A consumer brand sells 1/18-scale radio-controlled trucks and has them made under contract. It needs a micro steering servo with a built-in spring saver. Its customers drive into kerbs and table legs; the steering must survive this and return to centre unaided. The trucks run in dry, dusty places at 0 to 40 °C.

The contractor moulds small plastic parts and assembles by hand. Its moulds may have one side core at most. Moulded sizes scatter by 0.1 mm unless the tool is trimmed after the first shots.

| Need | Target or limit |
|---|---|
| Volume | 30,000 a year |
| Factory cost | at most US$6 |
| Stall torque, speed at 4.8 V | 0.118 N m, 375°/s |
| Sideways force at the ball | 6.0 N (0.61 kg) |
| Power at stall, 4.8 V | 1.7 W |
| Travel | 90° each way |
| Knocks | arm yields at least 25° each way, then recentres |
| Mass | at most 11 g |
| Truck's tray | opening 23.5 × 11.3 mm, notched for the lead at the output end; 1.7 mm screws on 27.5 × 6.1 mm |
| Output axis | 8.0 mm inboard of one screw row |
| Steering link | cup for a 3.8 mm ball, 19.8 mm from the output axis, 11.3 mm above the tray |
| Room | 35 mm long; 22 mm above the tray's top face, 21 mm below |
| Receiver | three-way JR socket, 65 mm away; pulses of 1 to 2 ms for 45° each way, 0.5 to 2.5 ms for 90° |

# The design

### What the tray and the link leave free

The tray fixes the plan. I make the case 23.1 × 10.9 mm, and the output axis falls 5.8 mm from one end. Motor, sensor and gears must share that strip.

There are two load cases. At stall the link carries 118 N mm / 19.8 mm = 6.0 N. In a knock, the load enters through the link and drives the gears backwards.

### One small motor and four meshes

At 4.8 V, 1.7 W allows 0.35 A. A coreless motor 8 mm across and 12 mm long stalls at 1.05 mN m on that current and runs free at 14,500 rpm. With 1.0 mN m left behind the bridge and 58 % assumed gear efficiency, the ratio must be 118 / (1.0 × 0.58) = 203. The free output speed is then 14,500 / 203 = 71 rpm, or 428°/s, which leaves 12 % for friction at 375°/s.

The motor stands upright, so all shafts are parallel. Lying down, it would need a crown gear, whose depth of mesh shifts with the motor's position; a scatter of 0.1 mm is half a module there.

Three meshes would need 5.9 : 1 each, or 8 teeth driving 47. The case limits wheels to about 9.5 mm, so the last module would be 0.2. The 8-tooth pinion's root circle would then measure 1.28 mm on a 1.2 mm pin, which leaves hardly any wall. Four meshes work: 9:46 and 13:46 at module 0.2, 10:36 at 0.25 and 8:25 at 0.35.

Besides the motor's axis they need only two, 5.85 mm apart. The first and third gears run on a steel pin; the second runs on the sensor's shaft, under the output gear. The first two wheels lie in a well 2.5 mm deep in the middle case, which leaves the height above for the wide later faces. The side walls are hollowed to 0.6 mm beside the wheels.

The last mesh carries 118 / 4.43 = 27 N on 3.3 mm of face. With a form factor near 0.39, the pinion's root sees 27 / (3.3 × 0.35 × 0.39) = 60 MPa. Plain nylon yields near 45 MPa, so the third and output gears are PA6-GF30. The other gears stay in PA6. Metal gears would be stronger, but the US$6 aim rules out cutting them; moulded gears come out finished.

### Plain bearings, to hold the cost

A ball bearing on the output would add a bought part and a seat. Instead, the top case forms a bushing 2.25 mm long round a 5 mm journal. At stall, tooth and link forces put at most 29 N on it, or under 3 MPa. The other end of the output is the sensor's steel shaft. Its 2 mm collar runs in the middle case's floor, which takes up to 11 N and keeps it off the sensor's track.

Diametral plays are 0.04 to 0.06 mm, less than the shop's scatter. The gear and bearing tools must therefore be trimmed on first shots.

### A saver with no slack at centre

A torsion spring with its legs round a post is simple, but 0.1 mm of slack at 4.1 mm radius becomes 0.5 mm at the ball. I use a face cam: two V teeth under the arm sit in two notches of a hub, and a coil spring holds them shut. The flanks are helices of 3.7 mm a radian, or 45° at mid-width, so they bear evenly at any turn.

The spring is 0.85 mm music wire, 9.8 mm across, with 1.5 active coils and a rate of about 4.9 N/mm. Compressed from 9.15 to 6.2 mm, it pushes with 14.6 N. Without friction the cam gives at 14.6 × 3.7 = 54 N mm; with greased friction of 0.1 that becomes about 0.075 N m. At its stop, about 30° off centre, the arm has risen 1.95 mm, the spring pushes with 24 N, and the torque is just over 0.12 N m.

So the arm yields from 3.8 N at the ball and stands about 26° off centre at full stall. A preload that held the whole stall torque would need about 23 N as fitted and 33 N at full lift. That would raise the wire's stress from 1,020 to nearly 1,400 MPa, about 60 % of its strength. The softer centre stays open: the buyer must agree to it, or the spring must grow.

The hub is PA6-GF30, for its spline and thin walls; arm and cap are PA6. The ball stud is turned brass with an M2 shank.

### Reading the angle and taking the pulse

A 5 kΩ potentiometer sits below the output, on the same axis, and ribs in the gear crush on its flat, so it reads the output without slack. Its track covers 270°. A lug on the output gear meets the top case at 95° each way, before the wiper can leave the track.

The board is 11.65 × 8.6 mm and lies beside the motor, below the sensor. A small controller times the pulse, reads the sensor and drives an H-bridge. Three thin wires run to the sensor and two to the motor. The flat lead is soldered underneath and leaves the case near its foot; the tray's notch lets it pass when the servo drops in. A tongue of the middle case squeezes it from 1.2 to 1.0 mm against the cover, so a pull does not reach the solder.

### Three mouldings and four long screws

Gears go in from above, motor and sensor from below, so the floor between them needs a cover on each side. All three case sections are PA6, which fills walls of 0.8 mm. They open along the output axis and need no side cores; only the arm uses one, for its stud hole. Four 1 mm screws, 21 mm long, pass up through the corners and reach 2.8 mm into the top case.

### Building and opening it

1. Press the pinion onto the motor and glue the motor into the middle case.
2. Press in the potentiometer from below and the gear pin from above.
3. Stack the greased gears, press on the output gear with the potentiometer backed, and fit the top case.
4. Set the board on its pegs, solder wires and lead, then fit the cover and screws.
5. Store the neutral position. Screw the ball stud into the arm. Fit hub, arm, spring and cap at centre with one screw, and stick the inspection label on the motor end, across the lower seam.

The saver comes off with that screw, and the case opens with the other four, once the label is peeled off.

### Check against the brief

| Target | Verdict |
|---|---|
| 30,000 a year | not shown: 11 pieces are moulded, but mould cycles and hand-assembly time must be worked out |
| Cost US$6 | not costed; moulded gears and the moulded bushing serve it, but bought parts, moulding and labour must be priced |
| 0.118 N m, 375°/s | to be tested; both rest on assumed gear losses |
| 6.0 N at the ball | open: the arm yields from 3.8 N and carries 6.0 N only about 26° off centre; to be tested with the torque |
| 1.7 W | not shown: behind the bridge the motor draws 0.33 A, so the two take 4.8 × 0.33 = 1.6 W; the rest of the board must be shown to stay within 0.1 W |
| Travel 90° | met; stops at 95° |
| Knocks | yields 30°, met; surviving a harder knock not met; recentring against the truck's linkage to be tested |
| Mass 11 g | met: 9.1 g |
| Tray and screws | screws met; cover and label make 23.4 mm in the 23.5 mm opening, which a scatter of 0.1 mm uses up, so the case tools must be trimmed too |
| Output axis and ball | met: 8.0, 19.8 and 11.3 mm |
| Room | met: 31.6 mm long with the arm at centre and just under 35 over its whole swing, 19.7 above, 19.0 below |
| Receiver | lead met, about 76 mm; pulse response to be tested once the controller's firmware is written |
| Dust, 0 to 40 °C | to be tested; nothing is sealed |

Weak spots:

- With the notch at the root, the last mesh may peak near 94 MPa at stall, against a strength of about 110. It should bear a stall, but not endless ones. Its fatigue life must be worked out, or the firmware must cut long stalls.
- A 6 V pack would raise stall torque by a quarter and that peak to 117 MPa, past the strength. The firmware must limit the drive there.
- With the same notch factor, the second gear's pinion goes from 34 to about 53 MPa at stall, above plain nylon's 45, and the second mesh from 29 to about 45, which leaves no margin. Both need a stronger unfilled plastic or wider faces.
- A knock that drives the saver past 30° reaches the gears in full. Before release, either the truck's steering stops must catch it first, from the opposite lock too, or the saver must yield further, and the gears must survive kerb knocks from centre and from full lock. The model does not have such a change yet: its saver still stops at about 30°.
- The train has about 2.5° of lost motion, or 0.9 mm at the ball. The sensor sees it but cannot remove it. If the buyer does not allow that much, the plays must shrink.

design.py (build123d, millimetres) builds the pieces and their assembly, and ends with product, the parts list, where each made piece names the folder of its shop programs. Its other words: bodies: what moves as one, the first standing still; joins: how the copies of a body hold; joints: a tree, each at 0 in the pose drawn; stops: copies that meet at the end of a range; couples: gears, screws, belts and cables; followers: pushed along until they touch; springs: their two ends; cables: drawn only; order: each copy with the way it comes from, and how far; show: about six seconds of the product at work; stands: false if it is held, hung or bolted down; mounted: what a wall, door or bench holds; part_of: the larger machine; yearly: how many are made in a year; spec: the ratings, loads, sizes and flows of such a product; turn: leaves its place by turning; drives: what moves each axis; tools: tool points with their payload. Part 1 of 2:

FILE: design.py
"""Sub-micro steering servo with a spring saver."""

import math

from build123d import *


# Case. Its three sections share one origin, on the output axis at the underside.
CASE_L, CASE_W, CASE_H = 23.1, 10.9, 25.9
LEAD_END = -5.8
MOTOR_END = LEAD_END + CASE_L
CASE_MID = (LEAD_END + MOTOR_END) / 2
CORNER_R, EDGE_R = 0.7, 0.3
FOOT = 0.5  # the screw heads stand this far below the case
WALL = 0.8  # in nylon, which fills a wall this thin
DRAFT = 0.5
LEAD_IN = 0.2
PLAY, SEAT_PLAY, PILOT_PLAY = 0.05, 0.03, 0.01  # a side: between sections, in seats, and where a gear's centre is set
INSIDE_R = 0.3
DECK_Z = 18.5  # upper seam and underside of the tabs
FLOOR_Z = 16.0  # of the well in the middle case, which takes the first two wheels
SEAM_HIGH, SEAM_LOW, SEAM_X = 11.2, 6.8, 6.1
SEAM_DRAFT = 1.5
TONGUE_W = 5.4
COVER_LIP = 0.25  # the bottom cover stands this far proud of the lead end

# Mounting tabs: 27.5 mm between holes, for self-tapping screws of 1.7 to 2 mm
TAB_L, TAB_T = 4.2, 1.6
TAB_HOLE_D, TAB_HOLE_X, TAB_HOLE_Y = 2.0, 27.5, 6.1
TAB_PILOT_D, TAB_SINK_D = 1.4, 2.3

# Roof of the top case
BROW_X, SHELF_X, SHELF_Z, SHELF_END_Z = 8.6, 10.0, 23.8, 23.4
PAD_X, PAD_END_X, PAD_W, PAD_Z, PAD_END_Z, PAD_R = 7.5, 16.4, 9.6, 25.7, 24.1, 0.7
BOSS_D, BOSS_H, BOSS_R = 8.9, 1.0, 0.5
PIN_BOSS_D, PIN_BOSS_H = 2.2, 1.7
SCALLOP_D = 9.7  # room for the wheels in the side walls
CEILING_Z = CASE_H - WALL

# Case screws
SCREW_D, SCREW_L, SCREW_HEAD_D, SCREW_HEAD_H = 1.0, 21, 1.9, 0.83
SCREW_INSET = 1.15
SCREW_SEAT_Z = SCREW_HEAD_H - FOOT
SCREW_CLEAR_D, SCREW_PILOT_D, SCREW_PILOT_L, SCREW_BOSS_D = 1.1, 0.8, 3.5, 2.4
SCREW_POINTS = [(x, side * (CASE_W / 2 - SCREW_INSET)) for x in (LEAD_END + SCREW_INSET, MOTOR_END - SCREW_INSET) for side in (-1, 1)]

# Gear train: module, then teeth, shift and addendum (in modules), each of the pinion and of the wheel.
# The wheels' shifts leave most of the backlash to the bearings' play. With all of it taken up, the contact ratios
# are 1.17, 1.23, 1.08 and 1.11, and the output has 2.5 degrees of lost motion.
MESH_1 = (0.2, (9, 46), (0.5, -0.5), (0.85, 1.15))
MESH_2 = (0.2, (13, 46), (0.3, -0.5), (0.95, 1.1))  # 29 MPa at the roots at stall
MESH_3 = (0.25, (10, 36), (0.65, -0.2), (0.8, 1.15))  # 34 MPa in the pinion, whose rim is too thin for a filled nylon, 43 in the filled wheel
MESH_4 = (0.35, (8, 25), (0.45, -0.18), (0.85, 1.05))  # 59 and 62 MPa, both glass-filled
PINION, WHEEL = 0, 1
RATIO_1, RATIO_2, RATIO_3, RATIO_4 = (mesh[1][WHEEL] / mesh[1][PINION] for mesh in (MESH_1, MESH_2, MESH_3, MESH_4))  # 203 : 1 in all
PRESSURE_ANGLE = 25
BACKLASH, TIP_ROOM = 0.1, 0.2  # in modules
ROOT_ROUND = (0.15, 0.4)  # its height in modules, of the pinions and of the wheels, whose roots run into the flanks without a corner
PIN_X = 5.85
MOTOR_X = PIN_X + MESH_1[0] * sum(MESH_1[1]) / 2
PIN_D, PIN_L, PIN_Z, PIN_TIGHT = 1.2, 12, 14.6, 0.01  # captive between two blind seats
GEAR_PLAY, END_PLAY, WHEEL_GAP = 0.04, 0.1, 0.25
FACE_1, FACE_2, FACE_3, FACE_4 = 0.8, 1.2, 2.2, 3.4
GEAR_1_Z = FLOOR_Z + 0.2  # undersides
GEAR_2_Z = GEAR_1_Z + FACE_1 + WHEEL_GAP
GEAR_3_Z = GEAR_2_Z + FACE_2 + WHEEL_GAP
GEAR_4_Z = GEAR_3_Z + FACE_3 + WHEEL_GAP
BUSHING_Z = GEAR_4_Z + FACE_4 + END_PLAY  # the top case's thrust face
PINION_L, PINION_Z, PINION_TIGHT = 1.5, FLOOR_Z - 0.1, 0.01
DIMPLE_D, DIMPLE_L = 1.0, 0.3  # the gate's pip stays inside it, clear of the running face
WHEEL_GATE_X, OUTPUT_GATE_X, HUB_GATE_X = 2.2, 3.2, 3.3

# Output gear; 4.8 mm 20-tooth servo spline
JOURNAL_D, JOURNAL_PLAY, BUSHING_D = 5.0, 0.06, 6.25
SPLINE_D, SPLINE_ROOT_D, SPLINE_TEETH, SPLINE_L, SPLINE_PLAY = 4.8, 4.3, 20, 3.5, 0.04
LUG_R0, LUG_R1, LUG_H, LUG_ANGLE = 3.2, 3.9, 0.9, 30  # it runs round the outside of the bushing
TRAVEL, STOP_ANGLE = 90, 95  # each way: the controller's range, and where the lug meets the case
STEER = 3

# Motor, potentiometer and their seats under the floor
FLOOR_T, MIDDLE_WALL, SEAT_L = 1.0, 1.1, 2.5
SEAT_Z = FLOOR_Z - FLOOR_T
MOTOR_D, MOTOR_L, MOTOR_SHAFT_D, MOTOR_NOSE_D, MOTOR_NOSE_H, MOTOR_TAIL_H = 8.0, 12.0, 0.8, 3.0, 0.5, 0.6
KNURL_D, KNURL_W, KNURL_RIBS = 0.88, 0.1, 4  # raised on the motor's shaft
POT_D, POT_H, POT_KEY_W, POT_KEY_R = 8.0, 3.0, 1.6, 4.7
POT_COLLAR_D, POT_SHAFT_D, POT_FLAT, POT_ROUND_L, POT_FLAT_L = 2.0, 1.4, 0.4, 2.0, 1.3
POT_PLAY, POT_RIB_D, POT_RIB_PITCH, POT_RIB_CRUSH = 0.01, 0.3, 0.6, 0.04  # its seat in the output gear
SEAT_RIB_D, SEAT_RIBS = 0.8, 6  # crush ribs round its body
POT_TAG_X, POT_TAG_L, POT_TAG_PITCH = -2.4, 1.4, 2.0

# Board, beside the motor. A peg of the middle case enters a slot at each end.
BOARD_Z, BOARD_T = 4.1, 0.8
BOARD_X0, BOARD_NECK_X, BOARD_X1, BOARD_W, BOARD_NECK_W = -4.65, 0.9, 7.0, 8.6, 5.8
BOARD_CORNER, BOARD_NECK_R, BOARD_ROOM = 0.5, 0.5, 0.4
PEG_XS, PEG_D, PEG_SLOT_W, PEG_FOOT_W = (-4.55, 6.55), 0.8, 1.0, 2.0
LEAD_PAD_X, WIRE_HOLE_D, THIN_WIRE_D = -2.2, 0.6, 0.5
POT_HOLES = [(3.35, -3.3), (4.65, -3.3), (5.95, -3.3)]
MOTOR_HOLES = [(5.95, 1.8), (5.95, 3.1)]

# Saver
HUB_Z, HUB_D = CASE_H + BOSS_H + 0.1, 8.2
POST_D, POST_TOP_Z, POST_BORE_D, POST_PLAY = 6.4, 34.5, 3.6, 0.2
CAM_ROOT_Z, CAM_ROOT_ANGLE, CAM_GAP = 27.5, 6, 0.1  # a notch's floor, half its width there, and the room under the tooth
CAM_LEAD, CAM_CREST_Z = 3.7, 30.3  # helical flanks, mm a radian: 45 degrees at mid radius, from the floor to the crest
SKIRT_Z, SKIRT_X, SKIRT_D, SKIRT_PLAY = 27.8, 4.3, 9.0, 0.15  # the flat V that braces each tooth and hides the upper flank
ARM_Z, ARM_T, ARM_RING_D, ARM_TIP_X, ARM_TIP_W = 29.8, 1.6, 10.6, 15.4, 6.4
ARM_TOP_Z = ARM_Z + ARM_T
COLLAR_D, COLLAR_TOP_Z, CUP_D = 7.9, 34.6, 9.9
CUP_L = 0.45  # depth of the spring's seats in arm and cap
SPARE_X, SPARE_D, SPARE_H, SPARE_HOLE_D = 7.9, 3.8, 0.9, 2.0
BARREL_D, BARREL_X0, BARREL_X1 = 5.4, 10.5, 17.0
CAP_D, CAP_TOP_D, CAP_TOP_Z, CAP_T, CAP_LAND, CAP_RECESS_D, CAP_RECESS_L = 10.9, 9.0, 38.2, 1.5, 0.5, 5.0, 2.7
SAVER_TURN, SAVER_LIFT = 30, 1.95
SAVER_HEAD_D, SAVER_HEAD_H = 3.8, 1.66
SAVER_SCREW_D, SAVER_SCREW_L, SAVER_CLEAR_D, SAVER_PILOT_D = 2.0, 10, 2.2, 1.7
SPRING_D, SPRING_WIRE, SPRING_COILS, SPRING_TURN = 9.8, 0.85, 1.5, 90  # wound straight, without a taper
SPRING_Z = ARM_TOP_Z - CUP_L
SPRING_L = CAP_TOP_Z - CAP_T + CUP_L - SPRING_Z
SPRING_FREE_L = 9.15

# Ball stud, for a 3.8 mm ball cup
BALL_D, BALL_X = 3.8, 19.8
STUD_D, STUD_PITCH, STUD_L, STUD_CHAMFER, STUD_RELIEF_D, STUD_RELIEF_L = 2.0, 0.4, 4.9, 0.3, 1.5, 0.9  # M2
STUD_COLLAR_D, STUD_COLLAR_T, STUD_NECK_D = 3.0, 0.5, 2.0
STUD_HEX, STUD_HEX_L, STUD_DRILL_L = 1.5, 1.6, 2.1
STUD_TAP_L, STUD_HOLE_L = 5.4, 6.0  # the nylon closes in after tapping and locks the stud

# Lead, JR plug at 2.54 mm pitch, and label
WIRE_D, WIRE_PITCH = 1.2, 1.25
LEAD_Z = BOARD_Z - WIRE_D / 2 - PLAY
LEAD_GAP = 1.0  # tongue and cover squeeze the insulation, which takes a pull off the solder
PLUG_L, PLUG_W, PLUG_T, PLUG_PITCH = 15.0, 8.0, 2.6, 2.54
PLUG_GRIP_L, PLUG_WINDOW_X, CONTACT_W, CONTACT_X = 5.5, 10.3, 1.6, 1.5
PLUG_X, PLUG_Y, PLUG_ANGLE = -82, 6.8, 187
LEAD_WAY = [((-10.5, 0.2, 3.4), (-1, 0.1, 0.1)), ((-15, 0.8, 4.4), (-1, 0.1, 0.2)), ((-29, 1.9, 4.8), (-1, 0.08, -0.05)),
            ((-59, 5.6, 2.1), (-1, 0.09, -0.08)), ((-73, 6.6, 1.1), (-1, 0.03, -0.04))]  # points and headings of the middle core
LABEL_D, LABEL_T, LABEL_Z = 9.0, 0.1, 7.5
LABEL_X = MOTOR_END - 0.06  # on the drafted end face

BASE = (Align.CENTER, Align.CENTER, Align.MIN)
SLOPE = math.tan(math.radians(DRAFT))


def polar(radius, angle):
    return radius * math.cos(math.radians(angle)), radius * math.sin(math.radians(angle))


def level(z):
    return Plane.XY.offset(z)


def case_outline(z, inset=0.0, lip=0.0):
    """The case's plan at a height, drawn in by inset, and longer by lip at the lead end."""
    with BuildSketch(level(z)) as plan:
        with Locations((CASE_MID - lip / 2, 0)):
            RectangleRounded(CASE_L + lip - 2 * inset, CASE_W - 2 * inset, max(CORNER_R - inset, EDGE_R))
    return plan.sketch


def side_profile(points):
    with BuildSketch(Plane.XZ) as profile:
        Polygon(*points, align=None)
    return profile.sketch


def drafted_pins(points, diameter, z_tip, z_root):
    """Round bosses or core pins, of this diameter at the tip, that widen toward the root."""
    root = diameter + 2 * SLOPE * abs(z_root - z_tip)
    low, high = (diameter, root) if z_tip < z_root else (root, diameter)
    with BuildPart() as pins:
        with Locations(*[(x, y, min(z_tip, z_root)) for x, y in points]):
            Cone(low / 2, high / 2, abs(z_root - z_tip), align=BASE)
    return pins.part


def sector(z, inner, outer, middle, half_angle):
    """Part of a ring about the Z axis."""
    angles = (middle - half_angle, middle, middle + half_angle)
    with BuildSketch(level(z)) as sketch:
        with BuildLine():
            ThreePointArc(*[polar(outer, angle) for angle in angles])
            Line(polar(outer, angles[-1]), polar(inner, angles[-1]))
            ThreePointArc(*[polar(inner, angle) for angle in angles[::-1]])
            Line(polar(inner, angles[0]), polar(outer, angles[0]))
        make_face()
    return sketch.sketch


def cam_teeth(z_tip, origin_z):
    """The saver's two V teeth, or their notches. Each flank is a helix, so it bears on its whole width at any turn."""
    heights = [z_tip + (CAM_CREST_Z + 2 * CAM_GAP - z_tip) * k / 6 for k in range(7)]
    with BuildPart() as teeth:
        for middle in (-90, 90):
            loft([sector(z - origin_z, POST_D / 2 - 0.3, ARM_RING_D / 2, middle, CAM_ROOT_ANGLE + math.degrees((z - CAM_ROOT_Z) / CAM_LEAD)) for z in heights])
    return teeth.part


def gate_dimple(x):
    with BuildPart() as dimple:
        with Locations((x, 0, 0)):
            Cone(DIMPLE_D / 2 + 0.05, DIMPLE_D / 2, DIMPLE_L, align=BASE)
    return dimple.part


def root_and_tip(mesh, gear):
    """Root and tip radius of a mesh's PINION or WHEEL."""
    module, teeth, shifts, addenda = mesh
    middle = teeth[gear] / 2 + shifts[gear]
    return module * (middle - addenda[1 - gear] - TIP_ROOM), module * (middle + addenda[gear])


def gear_outline(z, mesh, gear, phase=0.0):
    """Involute spur teeth with round roots; the first stands phase pitches from +X."""
    module, teeth, shift = mesh[0], mesh[1][gear], mesh[2][gear]
    alpha = math.radians(PRESSURE_ANGLE)
    pitch_r = module * teeth / 2
    base_r, (root_r, tip_r) = pitch_r * math.cos(alpha), root_and_tip(mesh, gear)
    thickness = module * (math.pi / 2 + 2 * shift * math.tan(alpha) - BACKLASH / 2)

    def half_angle(radius):
        roll = math.acos(min(base_r / radius, 1))
        return math.degrees(thickness / (2 * pitch_r) + math.tan(alpha) - alpha - math.tan(roll) + roll)

    start_r = max(base_r, root_r + module * ROOT_ROUND[gear])
    flank = (start_r, 0.6 * start_r + 0.4 * tip_r, tip_r)
    step, edges = 360 / teeth, []
    for middle in ((k + phase) * step for k in range(teeth)):
        for side in (-1, 1):
            edges.append(Edge.make_three_point_arc(*[polar(r, middle + side * half_angle(r)) for r in flank]))
        edges.append(Edge.make_three_point_arc(*[polar(tip_r, middle + k * half_angle(tip_r)) for k in (-1, 0, 1)]))
        root = ((start_r, half_angle(start_r)), (root_r, step / 2), (start_r, step - half_angle(start_r)))
        edges.append(Edge.make_three_point_arc(*[polar(r, middle + a) for r, a in root]))
    face = Face(Wire(edges))
    return level(z) * (face if face.normal_at().Z > 0 else -face)


def spline_outline(z, play=0.0):
    step = 360 / SPLINE_TEETH
    tooth = [(SPLINE_ROOT_D, -0.4), (SPLINE_D, -0.1), (SPLINE_D, 0.1), (SPLINE_ROOT_D, 0.4)]
    with BuildSketch(level(z)) as sketch:
        Polygon(*[polar((d + play) / 2, (k + part) * step) for k in range(SPLINE_TEETH) for d, part in tooth], align=None)
    return sketch.sketch


def flatted_outline(z, diameter, flat, play=0.0):
    """A shaft's D end, whose flat faces +X at that distance from the axis."""
    with BuildSketch(level(z)) as sketch:
        Circle((diameter + play) / 2)
        with Locations((flat + play / 2, 0)):
            Rectangle(diameter, 2 * diameter, align=(Align.MIN, Align.CENTER), mode=Mode.SUBTRACT)
    return sketch.sketch


def above_seam():
    """All that lies above the stepped seam, seen from the side."""
    lean = (SEAM_HIGH - SEAM_LOW) / 2 * math.tan(math.radians(SEAM_DRAFT))
    x0, x1, top = LEAD_END - CASE_L, MOTOR_END + CASE_L, 2 * CASE_H
    return side_profile([(x0, SEAM_HIGH), (SEAM_X - lean, SEAM_HIGH), (SEAM_X + lean, SEAM_LOW), (x1, SEAM_LOW), (x1, top), (x0, top)])


def tongue_outline(play=0.0, notch=False):
    """The tongue that pinches the lead, seen from the end; with notch, the lead's opening under it as well."""
    tip_z, floor_z = LEAD_Z + LEAD_GAP / 2, LEAD_Z - LEAD_GAP / 2
    root, lead = TONGUE_W / 2 + play, WIRE_PITCH + WIRE_D / 2 + 2 * PLAY
    half = [(root, SEAM_HIGH), (root - (SEAM_HIGH - tip_z) * math.tan(math.radians(SEAM_DRAFT)), tip_z)]
    if notch:
        half += [(lead + PLAY, tip_z), (lead, floor_z)]
    with BuildSketch(Plane.YZ.offset(LEAD_END + 2 * WALL)) as sketch:
        Polygon(*[(-y, z) for y, z in half], *half[::-1], align=None)
    return sketch.sketch


def make_top_case():
    shelf_fall = (SHELF_Z - SHELF_END_Z) / (MOTOR_END - SHELF_X)
    pad_fall = (PAD_Z - PAD_END_Z) / (PAD_END_X - PAD_X)
    beyond = MOTOR_END + 1

    def over_roof(inset):
        shift = inset / 2
        return side_profile([(BROW_X - shift, CASE_H - inset), (SHELF_X - shift, SHELF_Z - inset), (beyond, SHELF_END_Z - shelf_fall - inset), (beyond, CASE_H + 1), (BROW_X - shift, CASE_H + 1)])

    def pad(inset):
        with BuildPart() as body:
            with BuildSketch(level(SHELF_END_Z - 0.5 - inset)):
                with Locations(((PAD_X + PAD_END_X) / 2, 0)):
                    RectangleRounded(PAD_END_X - PAD_X - 2 * inset, PAD_W - 2 * inset, 1.0)
            extrude(amount=4, taper=5)
            split(bisect_by=Plane((PAD_X, 0, PAD_Z - inset), z_dir=(pad_fall, 0, 1)), keep=Keep.BOTTOM)
            fillet(body.faces().sort_by(Axis.Z)[-1].edges(), max(PAD_R - inset, INSIDE_R))
        return body.part

    with BuildPart() as room:
        extrude(case_outline(DECK_Z, WALL), amount=CEILING_Z - DECK_Z, taper=DRAFT)
        add(drafted_pins([(0, 0)], SCALLOP_D - 2 * SLOPE * (CEILING_Z - DECK_Z), CEILING_Z, DECK_Z))
        add(drafted_pins([(PIN_X, 0)], SCALLOP_D - 2 * SLOPE * (GEAR_4_Z - DECK_Z), GEAR_4_Z, DECK_Z))
        extrude(over_roof(WALL), amount=CASE_W, both=True, mode=Mode.SUBTRACT)
        add(pad(WALL))
        add(drafted_pins(SCREW_POINTS, SCREW_BOSS_D, DECK_Z, CASE_H), mode=Mode.SUBTRACT)

    with BuildPart() as tabs:
        with BuildSketch(level(DECK_Z)):
            with Locations((CASE_MID, 0)):
                RectangleRounded(CASE_L + 2 * TAB_L, CASE_W, CORNER_R)
        extrude(amount=TAB_T, taper=DRAFT)
        fillet(tabs.edges().group_by(Axis.Z)[-1], EDGE_R)

    with BuildPart() as case:
        extrude(case_outline(DECK_Z), amount=CASE_H - DECK_Z, taper=DRAFT)
        extrude(over_roof(0), amount=CASE_W, both=True, mode=Mode.SUBTRACT)
        fillet([e for e in case.edges() if e.bounding_box().min.Z > SHELF_END_Z - 0.1 and (e.center().X < BROW_X + 0.1 or abs(e.center().Y) > 1 or e.center().X > PAD_END_X)], EDGE_R)
        add(pad(0))
        add(tabs.part)
        with Locations((0, 0, CASE_H)):
            Cylinder(BOSS_D / 2, BOSS_H, align=BASE)
        fillet(case.edges().group_by(Axis.Z)[-1], BOSS_R)
        with Locations((PIN_X, 0, CASE_H)):
            Cylinder(PIN_BOSS_D / 2, PIN_BOSS_H, align=BASE)
        fillet(case.edges().group_by(Axis.Z)[-1], EDGE_R)
        add(room.part, mode=Mode.SUBTRACT)

        # Output bushing, whole all round; outside it the lug runs in a groove, whose ends are the stops
        bore_r, groove_r = (JOURNAL_D + JOURNAL_PLAY) / 2, LUG_R1 + END_PLAY
        with BuildSketch(level(BUSHING_Z)):
            Circle(groove_r)
            SlotCenterPoint((PIN_X / 2, 0), (PIN_X, 0), PIN_D + 2 * WALL)  # ties the gear pin's seat to it
        extrude(amount=CEILING_Z - BUSHING_Z)
        extrude(sector(BUSHING_Z, BUSHING_D / 2, groove_r, 180, STOP_ANGLE + LUG_ANGLE / 2), amount=LUG_H, dir=(0, 0, 1), mode=Mode.SUBTRACT)
        with Locations((0, 0, BUSHING_Z)):
            Cylinder(bore_r, CASE_H + BOSS_H - BUSHING_Z, align=BASE, mode=Mode.SUBTRACT)
            Cone(bore_r + LEAD_IN / 2, bore_r, LEAD_IN, align=BASE, mode=Mode.SUBTRACT)

        # Seat of the gear pin and pilots of the case screws
        with Locations((PIN_X, 0, BUSHING_Z)):
            Cylinder((PIN_D + PILOT_PLAY) / 2, PIN_Z + PIN_L + 0.1 - BUSHING_Z, align=BASE, mode=Mode.SUBTRACT)
            Cone(PIN_D / 2 + LEAD_IN, PIN_D / 2, LEAD_IN, align=BASE, mode=Mode.SUBTRACT)
        with Locations(*[(x, y, DECK_Z) for x, y in SCREW_POINTS]):
            Cylinder(SCREW_PILOT_D / 2, SCREW_PILOT_L, align=BASE, mode=Mode.SUBTRACT)
            Cone(SCREW_CLEAR_D / 2, SCREW_PILOT_D / 2, LEAD_IN, align=BASE, mode=Mode.SUBTRACT)

        with Locations((CASE_MID, 0, DECK_Z + TAB_T)):
            with GridLocations(TAB_HOLE_X, TAB_HOLE_Y, 2, 2):
                Hole(TAB_HOLE_D / 2, TAB_T)
            with GridLocations(TAB_HOLE_X, 0, 2, 1):
                CounterSinkHole(TAB_PILOT_D / 2, TAB_SINK_D / 2, TAB_T, 90)
    return case.part


def make_middle_case():
    tip_z = LEAD_Z + LEAD_GAP / 2
    seat_low = SEAT_Z - SEAT_L
    bay_x0, bay_x1, web_w = 3.5, 7.8, 3.4  # cored between the two seats
    sleeve_d = MOTOR_D + 2 * WALL
    rib_t, rib_h, rib_l = 0.9, 0.8, 5.0  # pilots for the top case
    inside_x, inside_y = CASE_L / 2 - WALL - 2 * PILOT_PLAY, CASE_W / 2 - WALL - 2 * PILOT_PLAY

    with BuildPart() as keep:
        extrude(above_seam(), amount=CASE_W, both=True)
        extrude(tongue_outline(), amount=-3 * WALL)

    with BuildPart() as room:
        with BuildSketch(level(seat_low)):
            with Locations((LEAD_END + MIDDLE_WALL, 0)):
                Rectangle(bay_x1 - LEAD_END - MIDDLE_WALL, CASE_W - 2 * MIDDLE_WALL, align=(Align.MIN, Align.CENTER))
        extrude(amount=tip_z - seat_low, taper=-DRAFT)
        with BuildSketch(level(seat_low)):
            with Locations((bay_x0, 0)):
                Rectangle(bay_x1 - bay_x0, CASE_W - 2 * MIDDLE_WALL, align=(Align.MIN, Align.CENTER))
                Rectangle(bay_x1 - bay_x0, web_w, align=(Align.MIN, Align.CENTER), mode=Mode.SUBTRACT)
        extrude(amount=SEAT_L, taper=DRAFT)
        add(drafted_pins([(0, 0)], sleeve_d, seat_low, SEAT_Z), mode=Mode.SUBTRACT)
        add(drafted_pins([(MOTOR_X, 0)], sleeve_d, SEAM_LOW, SEAT_Z), mode=Mode.SUBTRACT)
        add(drafted_pins(SCREW_POINTS, SCREW_BOSS_D, SEAM_LOW, SEAT_Z), mode=Mode.SUBTRACT)

    with BuildPart() as well:
        with BuildSketch(level(DECK_Z + rib_h)):
            with Locations((0, 0), (PIN_X, 0)):
                Circle(SCALLOP_D / 2)
            RectangleRounded(CASE_MID + inside_x - rib_t - PLAY, 2 * (inside_y - rib_t - PLAY), 1.5, align=(Align.MIN, Align.CENTER))
        extrude(amount=FLOOR_Z - DECK_Z - rib_h)

    with BuildPart() as ribs:
        with BuildSketch(level(DECK_Z)):
            with Locations((CASE_MID + inside_x - rib_t / 2, 0)):
                Rectangle(rib_t, rib_l)
            with Locations((MOTOR_X + 0.5, 0)), GridLocations(0, 2 * inside_y - rib_t, 1, 2):
                Rectangle(rib_l, rib_t)
            with Locations((LEAD_END + SCREW_INSET + (SCREW_BOSS_D + rib_t) / 2 + SEAT_PLAY, 0)), GridLocations(0, 2 * inside_y - rib_t, 1, 2):
                Rectangle(rib_t, rib_t)
        extrude(amount=rib_h)
        chamfer(ribs.edges().group_by(Axis.Z)[-1], LEAD_IN)

    # Two feet hold the board down, and their pegs locate it
    with BuildPart() as feet:
        with Locations(*[(x, 0, BOARD_Z) for x in PEG_XS]):
            Cylinder(PEG_D / 2, BOARD_T, align=BASE)
        chamfer(feet.edges().group_by(Axis.Z)[0], LEAD_IN)
        for x in PEG_XS:
            with BuildSketch(level(BOARD_Z + BOARD_T)):
                with Locations((x - PLAY, 0)):
                    Rectangle(PEG_D + 3 * PLAY, PEG_FOOT_W)
            extrude(amount=seat_low + LEAD_IN - BOARD_Z - BOARD_T, taper=-DRAFT)

    with BuildPart() as case:
        extrude(case_outline(DECK_Z), amount=tip_z - DECK_Z, taper=DRAFT)
        add(keep.part, mode=Mode.INTERSECT)
        add(room.part, mode=Mode.SUBTRACT)
        add(ribs.part)
        add(well.part, mode=Mode.SUBTRACT)

        # The potentiometer is pressed in: ribs crush on its body, and the keyway pinches its key
        with Locations((0, 0, seat_low)):
            Cylinder(POT_D / 2 + SEAT_PLAY, SEAT_L, align=BASE, mode=Mode.SUBTRACT)
            with PolarLocations((POT_D + SEAT_RIB_D) / 2 - POT_RIB_CRUSH, SEAT_RIBS, 180 / SEAT_RIBS):
                Cylinder(SEAT_RIB_D / 2, SEAT_L, align=BASE)
            Cone(POT_D / 2 + LEAD_IN, POT_D / 2 - LEAD_IN, 2 * LEAD_IN, align=BASE, mode=Mode.SUBTRACT)
        half_key = (POT_KEY_W - POT_RIB_CRUSH) / 2
        keyway = [(half_key + LEAD_IN, seat_low), (half_key, seat_low + 2 * LEAD_IN), (half_key, SEAT_Z)]
        with BuildSketch(Plane.YZ):
            Polygon(*keyway, *[(-y, z) for y, z in keyway[::-1]], align=None)
        extrude(amount=POT_KEY_R + 0.1, mode=Mode.SUBTRACT)

        # The floor is the output's lower bearing: it takes the tooth forces off the sensor
        with Locations((0, 0, SEAT_Z)):
            Cylinder((POT_COLLAR_D + GEAR_PLAY) / 2, FLOOR_T, align=BASE, mode=Mode.SUBTRACT)
            Cone((POT_COLLAR_D + LEAD_IN) / 2, POT_COLLAR_D / 2, LEAD_IN / 2, align=BASE, mode=Mode.SUBTRACT)

        # Motor sleeve; the motor's nose centres in the floor
        with Locations((MOTOR_X, 0, seat_low)):
            Cylinder(MOTOR_D / 2 + PLAY, SEAT_L, align=BASE, mode=Mode.SUBTRACT)
        add(drafted_pins([(MOTOR_X, 0)], MOTOR_D + 2 * PLAY, seat_low, SEAM_LOW), mode=Mode.SUBTRACT)
        with Locations((MOTOR_X, 0, SEAM_LOW)):
            Cone(MOTOR_D / 2 + 0.1 + LEAD_IN, MOTOR_D / 2, 0.1 + LEAD_IN, align=BASE, mode=Mode.SUBTRACT)
        with Locations((MOTOR_X, 0, SEAT_Z)):
            Cylinder(MOTOR_NOSE_D / 2 + PILOT_PLAY, FLOOR_T, align=BASE, mode=Mode.SUBTRACT)
            Cone((MOTOR_NOSE_D + LEAD_IN) / 2, MOTOR_NOSE_D / 2, LEAD_IN / 2, align=BASE, mode=Mode.SUBTRACT)

        # Thrust pad and seat of the gear pin
        with Locations((PIN_X, 0, FLOOR_Z)):
            Cylinder(PIN_BOSS_D / 2, GEAR_1_Z - FLOOR_Z, align=BASE)
        with Locations((PIN_X, 0, GEAR_1_Z)):
            CounterSinkHole((PIN_D - PIN_TIGHT) / 2, PIN_D / 2 + 0.15, GEAR_1_Z - PIN_Z, 90)
        add(drafted_pins(SCREW_POINTS, SCREW_CLEAR_D, DECK_Z, SEAM_LOW), mode=Mode.SUBTRACT)
        add(feet.part)
    return case.part


def make_bottom_cover():
    post_z, post_t, post_y = SEAT_Z - POT_H, 1.0, BOARD_NECK_W / 2 + BOARD_ROOM  # two posts back the potentiometer and pilot the cover
    ledge_w = 0.4  # under the board's edges

    with BuildPart() as room:
        extrude(case_outline(SEAM_HIGH, WALL), amount=WALL - SEAM_HIGH, taper=DRAFT)
        add(drafted_pins(SCREW_POINTS, SCREW_BOSS_D, SEAM_HIGH, 0), mode=Mode.SUBTRACT)
        fillet([e for e in room.edges() if e.center().Z < SEAM_HIGH - 1], INSIDE_R)

    with BuildPart() as post:
        outer, pilot, spread = CASE_W / 2 - WALL / 2, CASE_W / 2 - MIDDLE_WALL - PLAY / 2, SLOPE * post_z
        with BuildSketch(level(WALL)):
            with Locations((0, post_y - spread)):
                Rectangle(post_t + 2 * spread, outer - post_y + 2 * spread, align=(Align.CENTER, Align.MIN))
        extrude(amount=post_z - WALL, taper=DRAFT)
        with BuildSketch(Plane.YZ):
            Polygon((pilot, SEAM_HIGH), (CASE_W, SEAM_HIGH), (CASE_W, post_z), (pilot - LEAD_IN, post_z), (pilot, post_z - 2 * LEAD_IN), align=None)
            Polygon((post_y + LEAD_IN, post_z), (post_y - LEAD_IN, post_z), (post_y - LEAD_IN, post_z - 4 * LEAD_IN), align=None)
        extrude(amount=post_t, both=True, mode=Mode.SUBTRACT)
        with BuildSketch(level(BOARD_Z)):
            with Locations((0, BOARD_NECK_W / 2 - ledge_w)):
                Rectangle(post_t, 2 * ledge_w + BOARD_ROOM, align=(Align.CENTER, Align.MIN))
        extrude(amount=WALL - BOARD_Z, taper=-DRAFT)

    with BuildPart() as cover:
        extrude(case_outline(SEAM_HIGH, lip=COVER_LIP), amount=-SEAM_HIGH, taper=DRAFT)
        fillet(cover.edges().group_by(Axis.Z)[0], LEAD_IN)
        add(room.part, mode=Mode.SUBTRACT)
        extrude(above_seam(), amount=CASE_W, both=True, mode=Mode.SUBTRACT)
        extrude(tongue_outline(PLAY, notch=True), amount=-3 * WALL, mode=Mode.SUBTRACT)
        add(post.part)
        add(mirror(post.part, Plane.XZ, mode=Mode.PRIVATE))
        with BuildSketch(level(BOARD_Z)):
            with Locations((PEG_XS[1] - post_t / 2, 0)):
                Rectangle(post_t, PEG_FOOT_W)
        extrude(amount=WALL - BOARD_Z, taper=-DRAFT)
        add(drafted_pins(SCREW_POINTS, SCREW_CLEAR_D, SEAM_HIGH, 0), mode=Mode.SUBTRACT)

        # Seats of the screw heads, open to the corners
        seat_r = SCREW_HEAD_D / 2 + PLAY
        with BuildSketch():
            for x, y in SCREW_POINTS:
                with Locations((x + math.copysign(seat_r, x), y + math.copysign(seat_r, y))):
                    RectangleRounded(4 * seat_r, 4 * seat_r, seat_r)
        extrude(amount=SCREW_SEAT_Z, mode=Mode.SUBTRACT)
    return cover.part


def make_motor_pinion():
    """The ribs of the motor's knurled shaft bite into its bore"""
    with BuildPart() as pinion:
        extrude(gear_outline(0, MESH_1, PINION), amount=PINION_L)
        Cylinder((MOTOR_SHAFT_D - PINION_TIGHT) / 2, PINION_L, align=BASE, mode=Mode.SUBTRACT)
    return pinion.part


def compound_gear(wheel_mesh, pinion_mesh, face, height, shaft_d, phase=0.0):
    """A wheel with the next mesh's pinion on top, which ends in a thrust collar."""
    collar_r, collar_h = root_and_tip(pinion_mesh, PINION)[0] - 0.02, 0.1
    bore_r = (shaft_d + GEAR_PLAY) / 2
    with BuildPart() as gear:
        extrude(gear_outline(0, wheel_mesh, WHEEL, phase), amount=face)
        extrude(gear_outline(face, pinion_mesh, PINION, phase), amount=height - face - collar_h)
        Cylinder(collar_r, height, align=BASE)
        Cylinder(bore_r, height, align=BASE, mode=Mode.SUBTRACT)
        Cone(bore_r + LEAD_IN / 2, bore_r, LEAD_IN, align=BASE, mode=Mode.SUBTRACT)
        add(gate_dimple(WHEEL_GATE_X), mode=Mode.SUBTRACT)
    return gear.part


def make_first_gear():
    return compound_gear(MESH_1, MESH_2, FACE_1, GEAR_3_Z - GEAR_1_Z - END_PLAY, PIN_D)


def make_second_gear():
    return compound_gear(MESH_2, MESH_3, FACE_2, GEAR_4_Z - GEAR_2_Z - END_PLAY, POT_SHAFT_D)


def make_third_gear():
    return compound_gear(MESH_3, MESH_4, FACE_3, BUSHING_Z - GEAR_3_Z - END_PLAY, PIN_D, phase=0.5)


def make_output_gear():
    spline_z = HUB_Z - GEAR_4_Z
    top = spline_z + SPLINE_L
    pilot_l = top + GEAR_4_Z - (CAP_TOP_Z - CAP_RECESS_L - SAVER_SCREW_L) + 0.6
    with BuildPart() as gear:
        extrude(gear_outline(0, MESH_4, WHEEL), amount=FACE_4)
        Cylinder(JOURNAL_D / 2, spline_z, align=BASE)
        extrude(sector(FACE_4, LUG_R0, LUG_R1, 180, LUG_ANGLE / 2), amount=LUG_H, dir=(0, 0, 1))
        extrude(spline_outline(spline_z), amount=SPLINE_L)
        with BuildSketch(Plane.XZ):
            Polygon((SPLINE_D / 2 - 0.35, top), (SPLINE_D / 2 + 0.05, top - 0.4), (SPLINE_D / 2 + 0.05, top), align=None)  # lead-in
            Polygon((1.6, 0), (2.9, 0), (2.7, FACE_4 - 1.6), (1.8, FACE_4 - 1.6), align=None)  # cored web
        revolve(axis=Axis.Z, mode=Mode.SUBTRACT)
        add(gate_dimple(OUTPUT_GATE_X), mode=Mode.SUBTRACT)

        # Seat of the potentiometer's shaft; two ribs crush on its flat, so that the sensor has no lost motion
        Cylinder((POT_SHAFT_D + POT_PLAY) / 2, POT_ROUND_L, align=BASE, mode=Mode.SUBTRACT)
        Cone(POT_SHAFT_D / 2 + LEAD_IN / 2, POT_SHAFT_D / 2, LEAD_IN, align=BASE, mode=Mode.SUBTRACT)
        extrude(flatted_outline(POT_ROUND_L, POT_SHAFT_D, POT_FLAT + PLAY, POT_PLAY), amount=POT_FLAT_L + END_PLAY, mode=Mode.SUBTRACT)
        with Locations((POT_FLAT - POT_RIB_CRUSH + POT_RIB_D / 2, 0, POT_ROUND_L)), GridLocations(0, POT_RIB_PITCH, 1, 2):
            Cylinder(POT_RIB_D / 2, POT_FLAT_L + END_PLAY, align=BASE)

        with Locations((0, 0, top)):
            CounterSinkHole(SAVER_PILOT_D / 2, SAVER_CLEAR_D / 2, pilot_l, 90)
    return gear.part


def make_saver_hub():
    top = POST_TOP_Z - HUB_Z
    with BuildPart() as hub:
        Cylinder(HUB_D / 2, CAM_CREST_Z - HUB_Z, align=BASE)
        add(cam_teeth(CAM_ROOT_Z, HUB_Z), mode=Mode.SUBTRACT)
        add(drafted_pins([(0, 0)], POST_D - 2 * SLOPE * top, top, 0))
        chamfer(hub.edges().group_by(Axis.Z)[-1], 0.3)
        extrude(spline_outline(0, SPLINE_PLAY), amount=SPLINE_L, mode=Mode.SUBTRACT)
        Cone(SPLINE_D / 2 + 0.1, SPLINE_D / 2 - 0.3, 0.4, align=BASE, mode=Mode.SUBTRACT)
        with Locations((0, 0, top)):
            CounterBoreHole(SAVER_CLEAR_D / 2, POST_BORE_D / 2, top - SPLINE_L - 1.2)
        add(gate_dimple(HUB_GATE_X), mode=Mode.SUBTRACT)
    return hub.part


def make_saver_arm():
    """Its origin is on the output axis, level with the ball."""
    root_z, pocket_z = CAM_ROOT_Z - ARM_Z, CAM_CREST_Z + CAM_GAP - ARM_Z
    ring_r, bore_r = ARM_RING_D / 2, (POST_D + POST_PLAY) / 2
    corner = (ARM_TIP_X, ARM_TIP_W / 2)
    tangent = polar(ring_r, math.degrees(math.atan2(corner[1], corner[0]) + math.acos(ring_r / math.hypot(*corner))))

    with BuildPart() as flare:
        with BuildSketch(Plane.XZ):
            Polygon((0, root_z), (SKIRT_D / 2, root_z), (ring_r - 0.3, 0), (ring_r - 0.3, ARM_T / 2), (0, ARM_T / 2), align=None)
        revolve(axis=Axis.Z)

    with BuildPart() as skirts:
        extrude(side_profile([(0, SKIRT_Z - ARM_Z), (SKIRT_X, 0), (-SKIRT_X, 0)]), amount=ARM_RING_D, both=True)
        add(flare.part, mode=Mode.INTERSECT)

    with BuildPart() as teeth:
        add(cam_teeth(CAM_ROOT_Z + CAM_GAP, ARM_Z))
        add(flare.part, mode=Mode.INTERSECT)

    with BuildPart() as barrel:
        with BuildSketch():
            with Locations((BARREL_X0, 0)):
                Rectangle(BARREL_X1 - BARREL_X0, BARREL_D / 2, align=Align.MIN)
        revolve(axis=Axis.X)
        fillet(barrel.edges().filter_by(GeomType.CIRCLE).sort_by(Axis.X)[0], BARREL_D / 2 - 0.3)
        fillet(barrel.edges().filter_by(GeomType.CIRCLE).sort_by(Axis.X)[-1], EDGE_R)

    with BuildPart() as arm:
        with BuildSketch() as plate:
            with BuildLine():
                Polyline((tangent[0], -tangent[1]), (corner[0], -corner[1]), corner, tangent)
                ThreePointArc(tangent, (-ring_r, 0), (tangent[0], -tangent[1]))
            make_face()
            fillet(plate.vertices().group_by(Axis.X)[-1], 1.5)
        extrude(amount=ARM_T)
        fillet(arm.edges().group_by(Axis.Z)[-1], LEAD_IN)
        with Locations((SPARE_X, 0, ARM_T)):
            Cylinder(SPARE_D / 2, SPARE_H, align=BASE)
        fillet([e for e in arm.edges(Select.LAST) if e.geom_type == GeomType.CIRCLE and e.is_closed], EDGE_R)
        with Locations((0, 0, ARM_T - CUP_L)):
            Cone(SPRING_D / 2, CUP_D / 2 + PLAY, CUP_L, align=BASE, mode=Mode.SUBTRACT)  # narrower under the round wire, for a stouter rim
        add(drafted_pins([(0, 0)], COLLAR_D, COLLAR_TOP_Z - ARM_Z, ARM_T - CUP_L))
        chamfer(arm.edges().group_by(Axis.Z)[-1], LEAD_IN)
        add(skirts.part)
        with Locations((0, 0, root_z)):
            Cylinder(HUB_D / 2 + SKIRT_PLAY, pocket_z - root_z, align=BASE, mode=Mode.SUBTRACT)  # room for the hub's crests
        add(teeth.part)
        add(barrel.part)
        add(drafted_pins([(0, 0)], 2 * bore_r - 2 * SLOPE * (COLLAR_TOP_Z - CAM_ROOT_Z), COLLAR_TOP_Z - ARM_Z, root_z), mode=Mode.SUBTRACT)
        with Locations((SPARE_X, 0, ARM_T + SPARE_H)):
            CounterSinkHole(SPARE_HOLE_D / 2, SPARE_HOLE_D / 2 + 0.35, ARM_T + SPARE_H, 90)
        with Locations(Plane.YZ.offset(BARREL_X1)):
            Hole(STUD_D / 2, STUD_TAP_L)
            Hole((STUD_D - STUD_PITCH) / 2, STUD_HOLE_L)
    return arm.part


def make_saver_cap():
    """Its origin is the middle of its top face."""
    stop_z, seat_z = COLLAR_TOP_Z + SAVER_LIFT - CAP_TOP_Z, POST_TOP_Z - CAP_TOP_Z
    pilot_r, pilot_z = POST_BORE_D / 2 - PLAY, seat_z - 0.8
    skirt_r = POST_D / 2 - 0.1
    with BuildPart() as cap:
        with BuildSketch(Plane.XZ) as section:
            Polygon(
                (SAVER_CLEAR_D / 2, pilot_z), (pilot_r - LEAD_IN, pilot_z), (pilot_r, pilot_z + LEAD_IN), (pilot_r, seat_z),  # pilot in the post
                (skirt_r, seat_z), (skirt_r, stop_z), (COLLAR_D / 2 - LEAD_IN, stop_z), (COLLAR_D / 2, stop_z + LEAD_IN),  # spring spigot
                (COLLAR_D / 2, CUP_L - CAP_T), (CUP_D / 2, CUP_L - CAP_T), (CUP_D / 2 + PLAY, -CAP_T),  # spring seat
                (CAP_D / 2, -CAP_T), (CAP_D / 2, CAP_LAND - CAP_T), (CAP_TOP_D / 2, 0),
                (CAP_RECESS_D / 2, 0), (CAP_RECESS_D / 2 - 0.1, -CAP_RECESS_L), (SAVER_CLEAR_D / 2, -CAP_RECESS_L),
                align=None)
            fillet([v for v in section.vertices() if v.X > CUP_D / 2 + 0.1 or (v.X > CAP_TOP_D / 2 - 0.1 and v.Y > -0.1)], LEAD_IN)
        revolve(axis=Axis.Z)
    return cap.part


def make_saver_spring():
    """The tube that its coils fill as fitted"""
    with BuildPart() as spring:
        with BuildSketch():
            Circle(SPRING_D / 2)
            Circle(SPRING_D / 2 - SPRING_WIRE, mode=Mode.SUBTRACT)
        extrude(amount=SPRING_L)
    return spring.part


def make_ball_stud():
    """Its origin is the middle of the collar's seat; the ball is on +Z."""
    centre = BALL_X - BARREL_X1
    tip = centre + BALL_D / 2
    with BuildPart() as stud:
        with BuildSketch(Plane.XZ):
            Polygon((0, -STUD_L), (STUD_D / 2 - STUD_CHAMFER, -STUD_L), (STUD_D / 2, STUD_CHAMFER - STUD_L),
                    (STUD_D / 2, -STUD_RELIEF_L), (STUD_RELIEF_D / 2, -STUD_RELIEF_L), (STUD_RELIEF_D / 2, 0),
                    (STUD_COLLAR_D / 2, 0), (STUD_COLLAR_D / 2, STUD_COLLAR_T), (STUD_NECK_D / 2, STUD_COLLAR_T), (STUD_NECK_D / 2, centre), (0, centre), align=None)
        revolve(axis=Axis.Z)
        with Locations((0, 0, centre)):
            Sphere(BALL_D / 2)

        # Hexagon socket in the ball's end
        with Locations((0, 0, tip)):
            Hole(STUD_HEX / 2, STUD_DRILL_L)
        with BuildSketch(level(tip)):
            RegularPolygon(STUD_HEX / 2, 6, major_radius=False)
        extrude(amount=-STUD_HEX_L, mode=Mode.SUBTRACT)
    return stud.part


def make_label():
    with BuildPart() as label:
        Cylinder(LABEL_D / 2, LABEL_T, align=BASE)
    return label.part


def pan_screw(d, length, head_d, head_h):
    """A cross-recessed self-tapping screw."""
    with BuildPart() as screw:
        with BuildSketch(Plane.XZ) as section:
            Polygon((0, -length), (0.1 * d, -length), (d / 2, 0.8 * d - length), (d / 2, 0), (head_d / 2, 0), (head_d / 2, head_h), (0, head_h), align=None)
            fillet([v for v in section.vertices() if v.X > d * 0.6 and v.Y > head_h / 2], head_h / 2)
        revolve(axis=Axis.Z)
        for turn in (0, 90):
            with BuildSketch(Plane.XZ.rotated((0, 0, turn))):
                Polygon((-0.1 * head_d, 0.3 * head_h), (0.1 * head_d, 0.3 * head_h), (0.28 * head_d, head_h), (-0.28 * head_d, head_h), align=None)
            extrude(amount=0.07 * head_d, both=True, mode=Mode.SUBTRACT)
    return screw.part


def make_gear_pin():
    with BuildPart() as pin:
        Cylinder(PIN_D / 2, PIN_L, align=BASE)
        chamfer(pin.edges().filter_by(GeomType.CIRCLE), PIN_D / 10)
    return pin.part


def make_case_screw():
    return pan_screw(SCREW_D, SCREW_L, SCREW_HEAD_D, SCREW_HEAD_H)


def make_saver_screw():
    return pan_screw(SAVER_SCREW_D, SAVER_SCREW_L, SAVER_HEAD_D, SAVER_HEAD_H)


def make_motor():
    """Can, nose and brush cap, which its two leads leave; the origin is the middle of the front face."""
    with BuildPart() as motor:
        with Locations((0, 0, -MOTOR_L)):
            Cylinder(MOTOR_D / 2, MOTOR_L, align=BASE)
        chamfer(motor.edges().filter_by(GeomType.CIRCLE), 0.3)
        with Locations((0, 0, -MOTOR_L - MOTOR_TAIL_H)):
            Cylinder(MOTOR_NOSE_D / 2, MOTOR_TAIL_H + MOTOR_L + MOTOR_NOSE_H, align=BASE)
        with Locations((0, 0, MOTOR_NOSE_H)):
            Hole(MOTOR_SHAFT_D / 2 + SEAT_PLAY, MOTOR_NOSE_H + MOTOR_L)
    return motor.part


def make_motor_rotor():
    with BuildPart() as rotor:
        with Locations((0, 0, END_PLAY - MOTOR_L)):
            Cylinder(MOTOR_SHAFT_D / 2, MOTOR_L - END_PLAY + PINION_Z + PINION_L - SEAT_Z, align=BASE)
        chamfer(rotor.edges().group_by(Axis.Z)[-1], 0.1)
        with BuildSketch(level(PINION_Z - SEAT_Z)):
            with PolarLocations((KNURL_D - KNURL_W) / 2, KNURL_RIBS):
                Circle(KNURL_W / 2)
        extrude(amount=PINION_L - LEAD_IN)
    return rotor.part


def make_potentiometer():
    """Body, key and three solder tags; the origin is the middle of the top face."""
    with BuildPart() as pot:
        with BuildSketch():
            Circle(POT_D / 2)
            Rectangle(POT_KEY_R, POT_KEY_W, align=(Align.MIN, Align.CENTER))
        extrude(amount=-POT_H)
        with Locations((POT_TAG_X, 0, -POT_H - POT_TAG_L)), GridLocations(0, POT_TAG_PITCH, 1, 3):
            Box(0.3, 0.8, POT_TAG_L, align=BASE)
        Hole(POT_COLLAR_D / 2 + SEAT_PLAY, POT_H - 1)
    return pot.part


def make_potentiometer_shaft():
    collar_z, flat_z = GEAR_2_Z - SEAT_Z, GEAR_4_Z + POT_ROUND_L - SEAT_Z
    with BuildPart() as shaft:
        with Locations((0, 0, 1 - POT_H)):
            Cylinder(POT_COLLAR_D / 2, POT_H - 1 + collar_z, align=BASE)
        Cylinder(POT_SHAFT_D / 2, flat_z, align=BASE)
        extrude(flatted_outline(flat_z, POT_SHAFT_D, POT_FLAT), amount=POT_FLAT_L)
        chamfer(shaft.edges().group_by(Axis.Z)[-1], 0.1)
    return shaft.part


def make_control_board():
    """The bare board; its origin is on the output axis at the underside."""
    half = [(BOARD_X0, BOARD_NECK_W / 2 - BOARD_CORNER), (BOARD_X0 + BOARD_CORNER, BOARD_NECK_W / 2), (BOARD_NECK_X, BOARD_NECK_W / 2), (BOARD_NECK_X, BOARD_W / 2), (BOARD_X1, BOARD_W / 2)]
    with BuildPart() as board:
        with BuildSketch() as plan:
            Polygon(*[(x, -y) for x, y in half], *half[::-1], align=None)
            fillet([v for v in plan.vertices() if v.X > 0 and abs(v.Y) < BOARD_NECK_W / 2 + 0.1], BOARD_NECK_R)
            with Locations(*[(x + math.copysign(PEG_SLOT_W, x), 0) for x in PEG_XS]):
                SlotCenterToCenter(2 * PEG_SLOT_W, PEG_SLOT_W, mode=Mode.SUBTRACT)
            with Locations(*POT_HOLES, *MOTOR_HOLES):
                Circle(WIRE_HOLE_D / 2, mode=Mode.SUBTRACT)
        extrude(amount=BOARD_T)
    return board.part


def make_plug():
    """Its origin is the middle of the face where the wires enter, and it points along +X."""
    with BuildPart() as plug:
        Box(PLUG_L, PLUG_W - 0.4, PLUG_T, align=(Align.MIN, Align.CENTER, Align.CENTER))
        chamfer(plug.edges().filter_by(Axis.X).group_by(Axis.Z)[0], 0.6)  # the two chamfers key it in the receiver
        Box(PLUG_GRIP_L, PLUG_W, PLUG_T, align=(Align.MIN, Align.CENTER, Align.CENTER))
        with GridLocations(0, PLUG_PITCH, 1, 3):
            Box(PLUG_L - 1, CONTACT_W, CONTACT_W, align=(Align.MIN, Align.CENTER, Align.CENTER), mode=Mode.SUBTRACT)
            Box(PLUG_L, 1.0, 1.0, align=(Align.MIN, Align.CENTER, Align.CENTER), mode=Mode.SUBTRACT)
        with BuildSketch(level(CONTACT_W / 2)):
            with Locations((PLUG_WINDOW_X, 0)), GridLocations(0, PLUG_PITCH, 1, 3):
                Rectangle(CONTACT_W, CONTACT_W)
                with Locations((-2.8, 0)), GridLocations(0, CONTACT_W - 0.25, 1, 2):
                    Rectangle(4.0, 0.25)  # slits that free each latch
        extrude(amount=PLUG_T, mode=Mode.SUBTRACT)
    return plug.part

def make_plug_contact():
    with BuildPart() as contact:
        with Locations((CONTACT_X, 0, 0)):
            Box(PLUG_L - 1 - CONTACT_X, CONTACT_W, CONTACT_W, align=(Align.MIN, Align.CENTER, Align.CENTER))
            Box(PLUG_L, WIRE_D, WIRE_D, align=(Align.MIN, Align.CENTER, Align.CENTER), mode=Mode.SUBTRACT)
        with Locations((PLUG_WINDOW_X, 0, CONTACT_W / 2)):
            Box(CONTACT_W - 0.2, CONTACT_W - 0.2, 0.3, align=BASE)
    return contact.part


if __name__ == "__main__":
    case = Pos(0, 0, FOOT)
    output = case * Rot(0, 0, STEER)
    turn_3 = -STEER * RATIO_4
    turn_2 = -turn_3 * RATIO_3
    turn_1 = -turn_2 * RATIO_2
    rotor = case * Pos(MOTOR_X, 0, 0) * Rot(0, 0, -turn_1 * RATIO_1)
    plug = Pos(PLUG_X, PLUG_Y, PLUG_T / 2) * Rot(0, 0, PLUG_ANGLE)
    case_screw, contact = make_case_screw(), make_plug_contact()
    assembly = Compound(children=[
        case * make_middle_case(),  # Middle case-1
        case * make_top_case(),  # Top case-1
        case * make_bottom_cover(),  # Bottom cover-1
        *[case * Pos(x, y, SCREW_SEAT_Z) * Rot(180, 0, 0) * case_screw for x, y in SCREW_POINTS],  # Case screw
        case * Pos(MOTOR_X, 0, SEAT_Z) * make_motor(),  # Motor-1
        rotor * Pos(0, 0, SEAT_Z) * make_motor_rotor(),  # Motor rotor-1
        rotor * Pos(0, 0, PINION_Z) * make_motor_pinion(),  # Motor pinion-1
        case * Pos(0, 0, SEAT_Z) * make_potentiometer(),  # Potentiometer-1
        output * Pos(0, 0, SEAT_Z) * make_potentiometer_shaft(),  # Potentiometer shaft-1
        case * Pos(0, 0, BOARD_Z) * make_control_board(),  # Control board-1
        case * Pos(PIN_X, 0, PIN_Z) * make_gear_pin(),  # Gear pin-1
        case * Pos(PIN_X, 0, GEAR_1_Z) * Rot(0, 0, turn_1) * make_first_gear(),  # First gear-1
        case * Pos(0, 0, GEAR_2_Z) * Rot(0, 0, turn_2) * make_second_gear(),  # Second gear-1
        case * Pos(PIN_X, 0, GEAR_3_Z) * Rot(0, 0, turn_3) * make_third_gear(),  # Third gear-1
        output * Pos(0, 0, GEAR_4_Z) * make_output_gear(),  # Output gear-1
        output * Pos(0, 0, HUB_Z) * make_saver_hub(),  # Saver hub-1
        output * Pos(0, 0, ARM_Z) * make_saver_arm(),  # Saver arm-1
        output * Pos(BARREL_X1, 0, ARM_Z) * Rot(0, 90, 0) * make_ball_stud(),  # Ball stud-1
        output * Pos(0, 0, SPRING_Z) * Rot(0, 0, SPRING_TURN) * make_saver_spring(),  # Saver spring-1
        output * Pos(0, 0, CAP_TOP_Z) * make_saver_cap(),  # Saver cap-1
        output * Pos(0, 0, CAP_TOP_Z - CAP_RECESS_L) * make_saver_screw(),  # Saver screw-1
        case * Pos(LABEL_X, 0, LABEL_Z) * Rot(0, 90, 0) * make_label(),  # Label-1
        plug * make_plug(),  # Plug-1
        *[plug * Pos(0, k * PLUG_PITCH, 0) * contact for k in (-1, 0, 1)],  # Plug contact
    ])


def at(x, y, z):
    """A point of the case's frame, in the product's."""
    return [x, y, z + FOOT]


def lead_wire(k, finish):
    """One core of the flat lead, from its pad under the board to its contact in the plug."""
    out, along, across = [-1, 0, 0], [*polar(1, PLUG_ANGLE), 0], polar(k * PLUG_PITCH, PLUG_ANGLE - 90)
    y = k * WIRE_PITCH

    def in_plug(x):
        return [PLUG_X + across[0] + x * along[0], PLUG_Y + across[1] + x * along[1], PLUG_T / 2]

    return {"d": WIRE_D, "finish": finish, "through": [
        ["case", at(LEAD_PAD_X, y, LEAD_Z), out],
        ["case", at(LEAD_END, y, LEAD_Z), out],
        *[["case", at(x, y + drift, z), heading] for (x, drift, z), heading in LEAD_WAY],
        ["case", in_plug(-1), along],
        ["case", in_plug(CONTACT_X + 2), along]]}


def sensor_wire(k, finish):
    """From a tag of the potentiometer, down and across to its hole in the board."""
    tag, hole = (POT_TAG_X, k * POT_TAG_PITCH, SEAT_Z - POT_H - POT_TAG_L), (*POT_HOLES[k + 1], BOARD_Z + BOARD_T)
    across = [hole[0] - tag[0], hole[1] - tag[1], -1]
    return {"d": THIN_WIRE_D, "finish": finish, "through": [
        ["case", at(*tag), DOWN],
        ["case", at(*[(a + b) / 2 for a, b in zip(tag, hole)]), across],
        ["case", at(*hole), DOWN]]}


def motor_wire(k, finish):
    """A lead of the motor, from its brush cap along the cover's floor and up into the board."""
    (x, y), cap_z, bend = MOTOR_HOLES[k], SEAT_Z - MOTOR_L, 3.5 * THIN_WIRE_D
    return {"d": THIN_WIRE_D, "finish": finish, "through": [
        ["case", at(MOTOR_X, y, cap_z), DOWN],
        ["case", at(MOTOR_X - bend, y, cap_z - bend), [-1, 0, 0]],
        ["case", at(x + bend, y, cap_z - bend), [-1, 0, 0]],
        ["case", at(x, y, cap_z), UP],
        ["case", at(x, y, BOARD_Z), UP]]}


UP, DOWN = [0, 0, 1], [0, 0, -1]
BLACK, NYLON = "#22262a plastic", "#f1efe4 plastic"
MOTOR = "coreless DC motor 8 x 12, 4.8 V, 14500 rpm, stall 1.05 mN m at 0.35 A, knurled shaft, red and blue leads"
POT = "servo potentiometer 5 kOhm, 8 mm, 270 degrees, steel shaft"
PLUG = "JR servo plug, 3 ways at 2.54 mm, with gilt crimp contacts, 3 A"
STALL_TORQUE = 0.118  # N m: 1.0 mN m at the motor behind the bridge, through 203 : 1 at 58 %
STALL_FORCE = round(1000 * STALL_TORQUE / BALL_X, 1)
BALL_CENTRE = at(*polar(BALL_X, STEER), ARM_Z)
CASE_SCREWS = [f"Case screw-{n}" for n in (1, 2, 3, 4)]
CONTACTS = [f"Plug contact-{n}" for n in (1, 2, 3)]

product = {
    "name": "Sub-micro steering servo with spring saver",
    "yearly": 30000,
    "pieces": {
        "Top case": {"folder": "top_case", "material": "PA6", "finish": BLACK},
        "Middle case": {"folder": "middle_case", "material": "PA6", "finish": BLACK},
        "Bottom cover": {"folder": "bottom_cover", "material": "PA6", "finish": BLACK},
        "Motor pinion": {"folder": "motor_pinion", "material": "PA6", "finish": NYLON},
        "First gear": {"folder": "first_gear", "material": "PA6", "finish": NYLON},
        "Second gear": {"folder": "second_gear", "material": "PA6", "finish": NYLON},
        "Third gear": {"folder": "third_gear", "material": "PA6-GF30", "finish": NYLON},
        "Output gear": {"folder": "output_gear", "material": "PA6-GF30", "finish": NYLON},
        "Saver hub": {"folder": "saver_hub", "material": "PA6-GF30", "finish": BLACK},
        "Saver arm": {"folder": "saver_arm", "material": "PA6", "finish": BLACK,
                      "threads": [{"male": False, "d": STUD_D, "pitch": STUD_PITCH, "from": [BARREL_X1, 0, 0], "to": [BARREL_X1 - STUD_TAP_L, 0, 0]}]},
        "Saver cap": {"folder": "saver_cap", "material": "PA6", "finish": BLACK},
        "Saver spring": {"folder": "saver_spring", "material": "spring steel", "finish": "nickel"},
        "Ball stud": {"folder": "ball_stud", "material": "brass C360", "finish": "brass",
                      "threads": [{"male": True, "d": STUD_D, "pitch": STUD_PITCH, "from": [0, 0, -STUD_L], "to": [0, 0, 0]}]},
        "Control board": {"folder": "control_board", "material": "FR4", "finish": "green plastic"},
        "Label": {"folder": "label", "material": "PET", "finish": "#e6e07a plastic"},
        "Case screw": {"bought": f"TAPPING {SCREW_D:g}x{SCREW_L}", "finish": "blackened steel"},
        "Saver screw": {"bought": f"TAPPING {SAVER_SCREW_D:g}x{SAVER_SCREW_L}", "finish": "blackened steel"},
        "Gear pin": {"bought": f"ISO2338 {PIN_D:g}x{PIN_L}"},
        "Motor": {"bought": MOTOR, "material": "steel", "finish": "zinc steel", "grams": 2.2},
        "Motor rotor": {"bought": MOTOR, "material": "steel", "finish": "steel", "grams": 0.05},
        "Potentiometer": {"bought": POT, "material": "plastic", "finish": "black plastic", "grams": 0.3},
        "Potentiometer shaft": {"bought": POT, "material": "steel", "finish": "steel", "grams": 0.2},
        "Plug": {"bought": PLUG, "material": "plastic", "finish": BLACK, "grams": 0.2},
        "Plug contact": {"bought": PLUG, "material": "brass", "finish": "brass", "grams": 0.05},
    },
    "bodies": {
        "case": ["Middle case-1"],
        "output": ["Output gear-1", "Potentiometer shaft-1", "Saver hub-1", "Saver cap-1", "Saver screw-1", "Saver spring-1"],
        "arm": ["Saver arm-1", "Ball stud-1"],
        "third gear": ["Third gear-1"],
        "second gear": ["Second gear-1"],
        "first gear": ["First gear-1"],
        "rotor": ["Motor rotor-1", "Motor pinion-1"],
    },
    "joins": [
        ["Motor-1", "Middle case-1", "glue"],
        ["Motor pinion-1", "Motor rotor-1", "press"],
        ["Gear pin-1", "Middle case-1", "press"],
        ["Potentiometer-1", "Middle case-1", "press"],
        ["Label-1", "Middle case-1", "glue"],
        ["Label-1", "Bottom cover-1", "glue"],
    ],
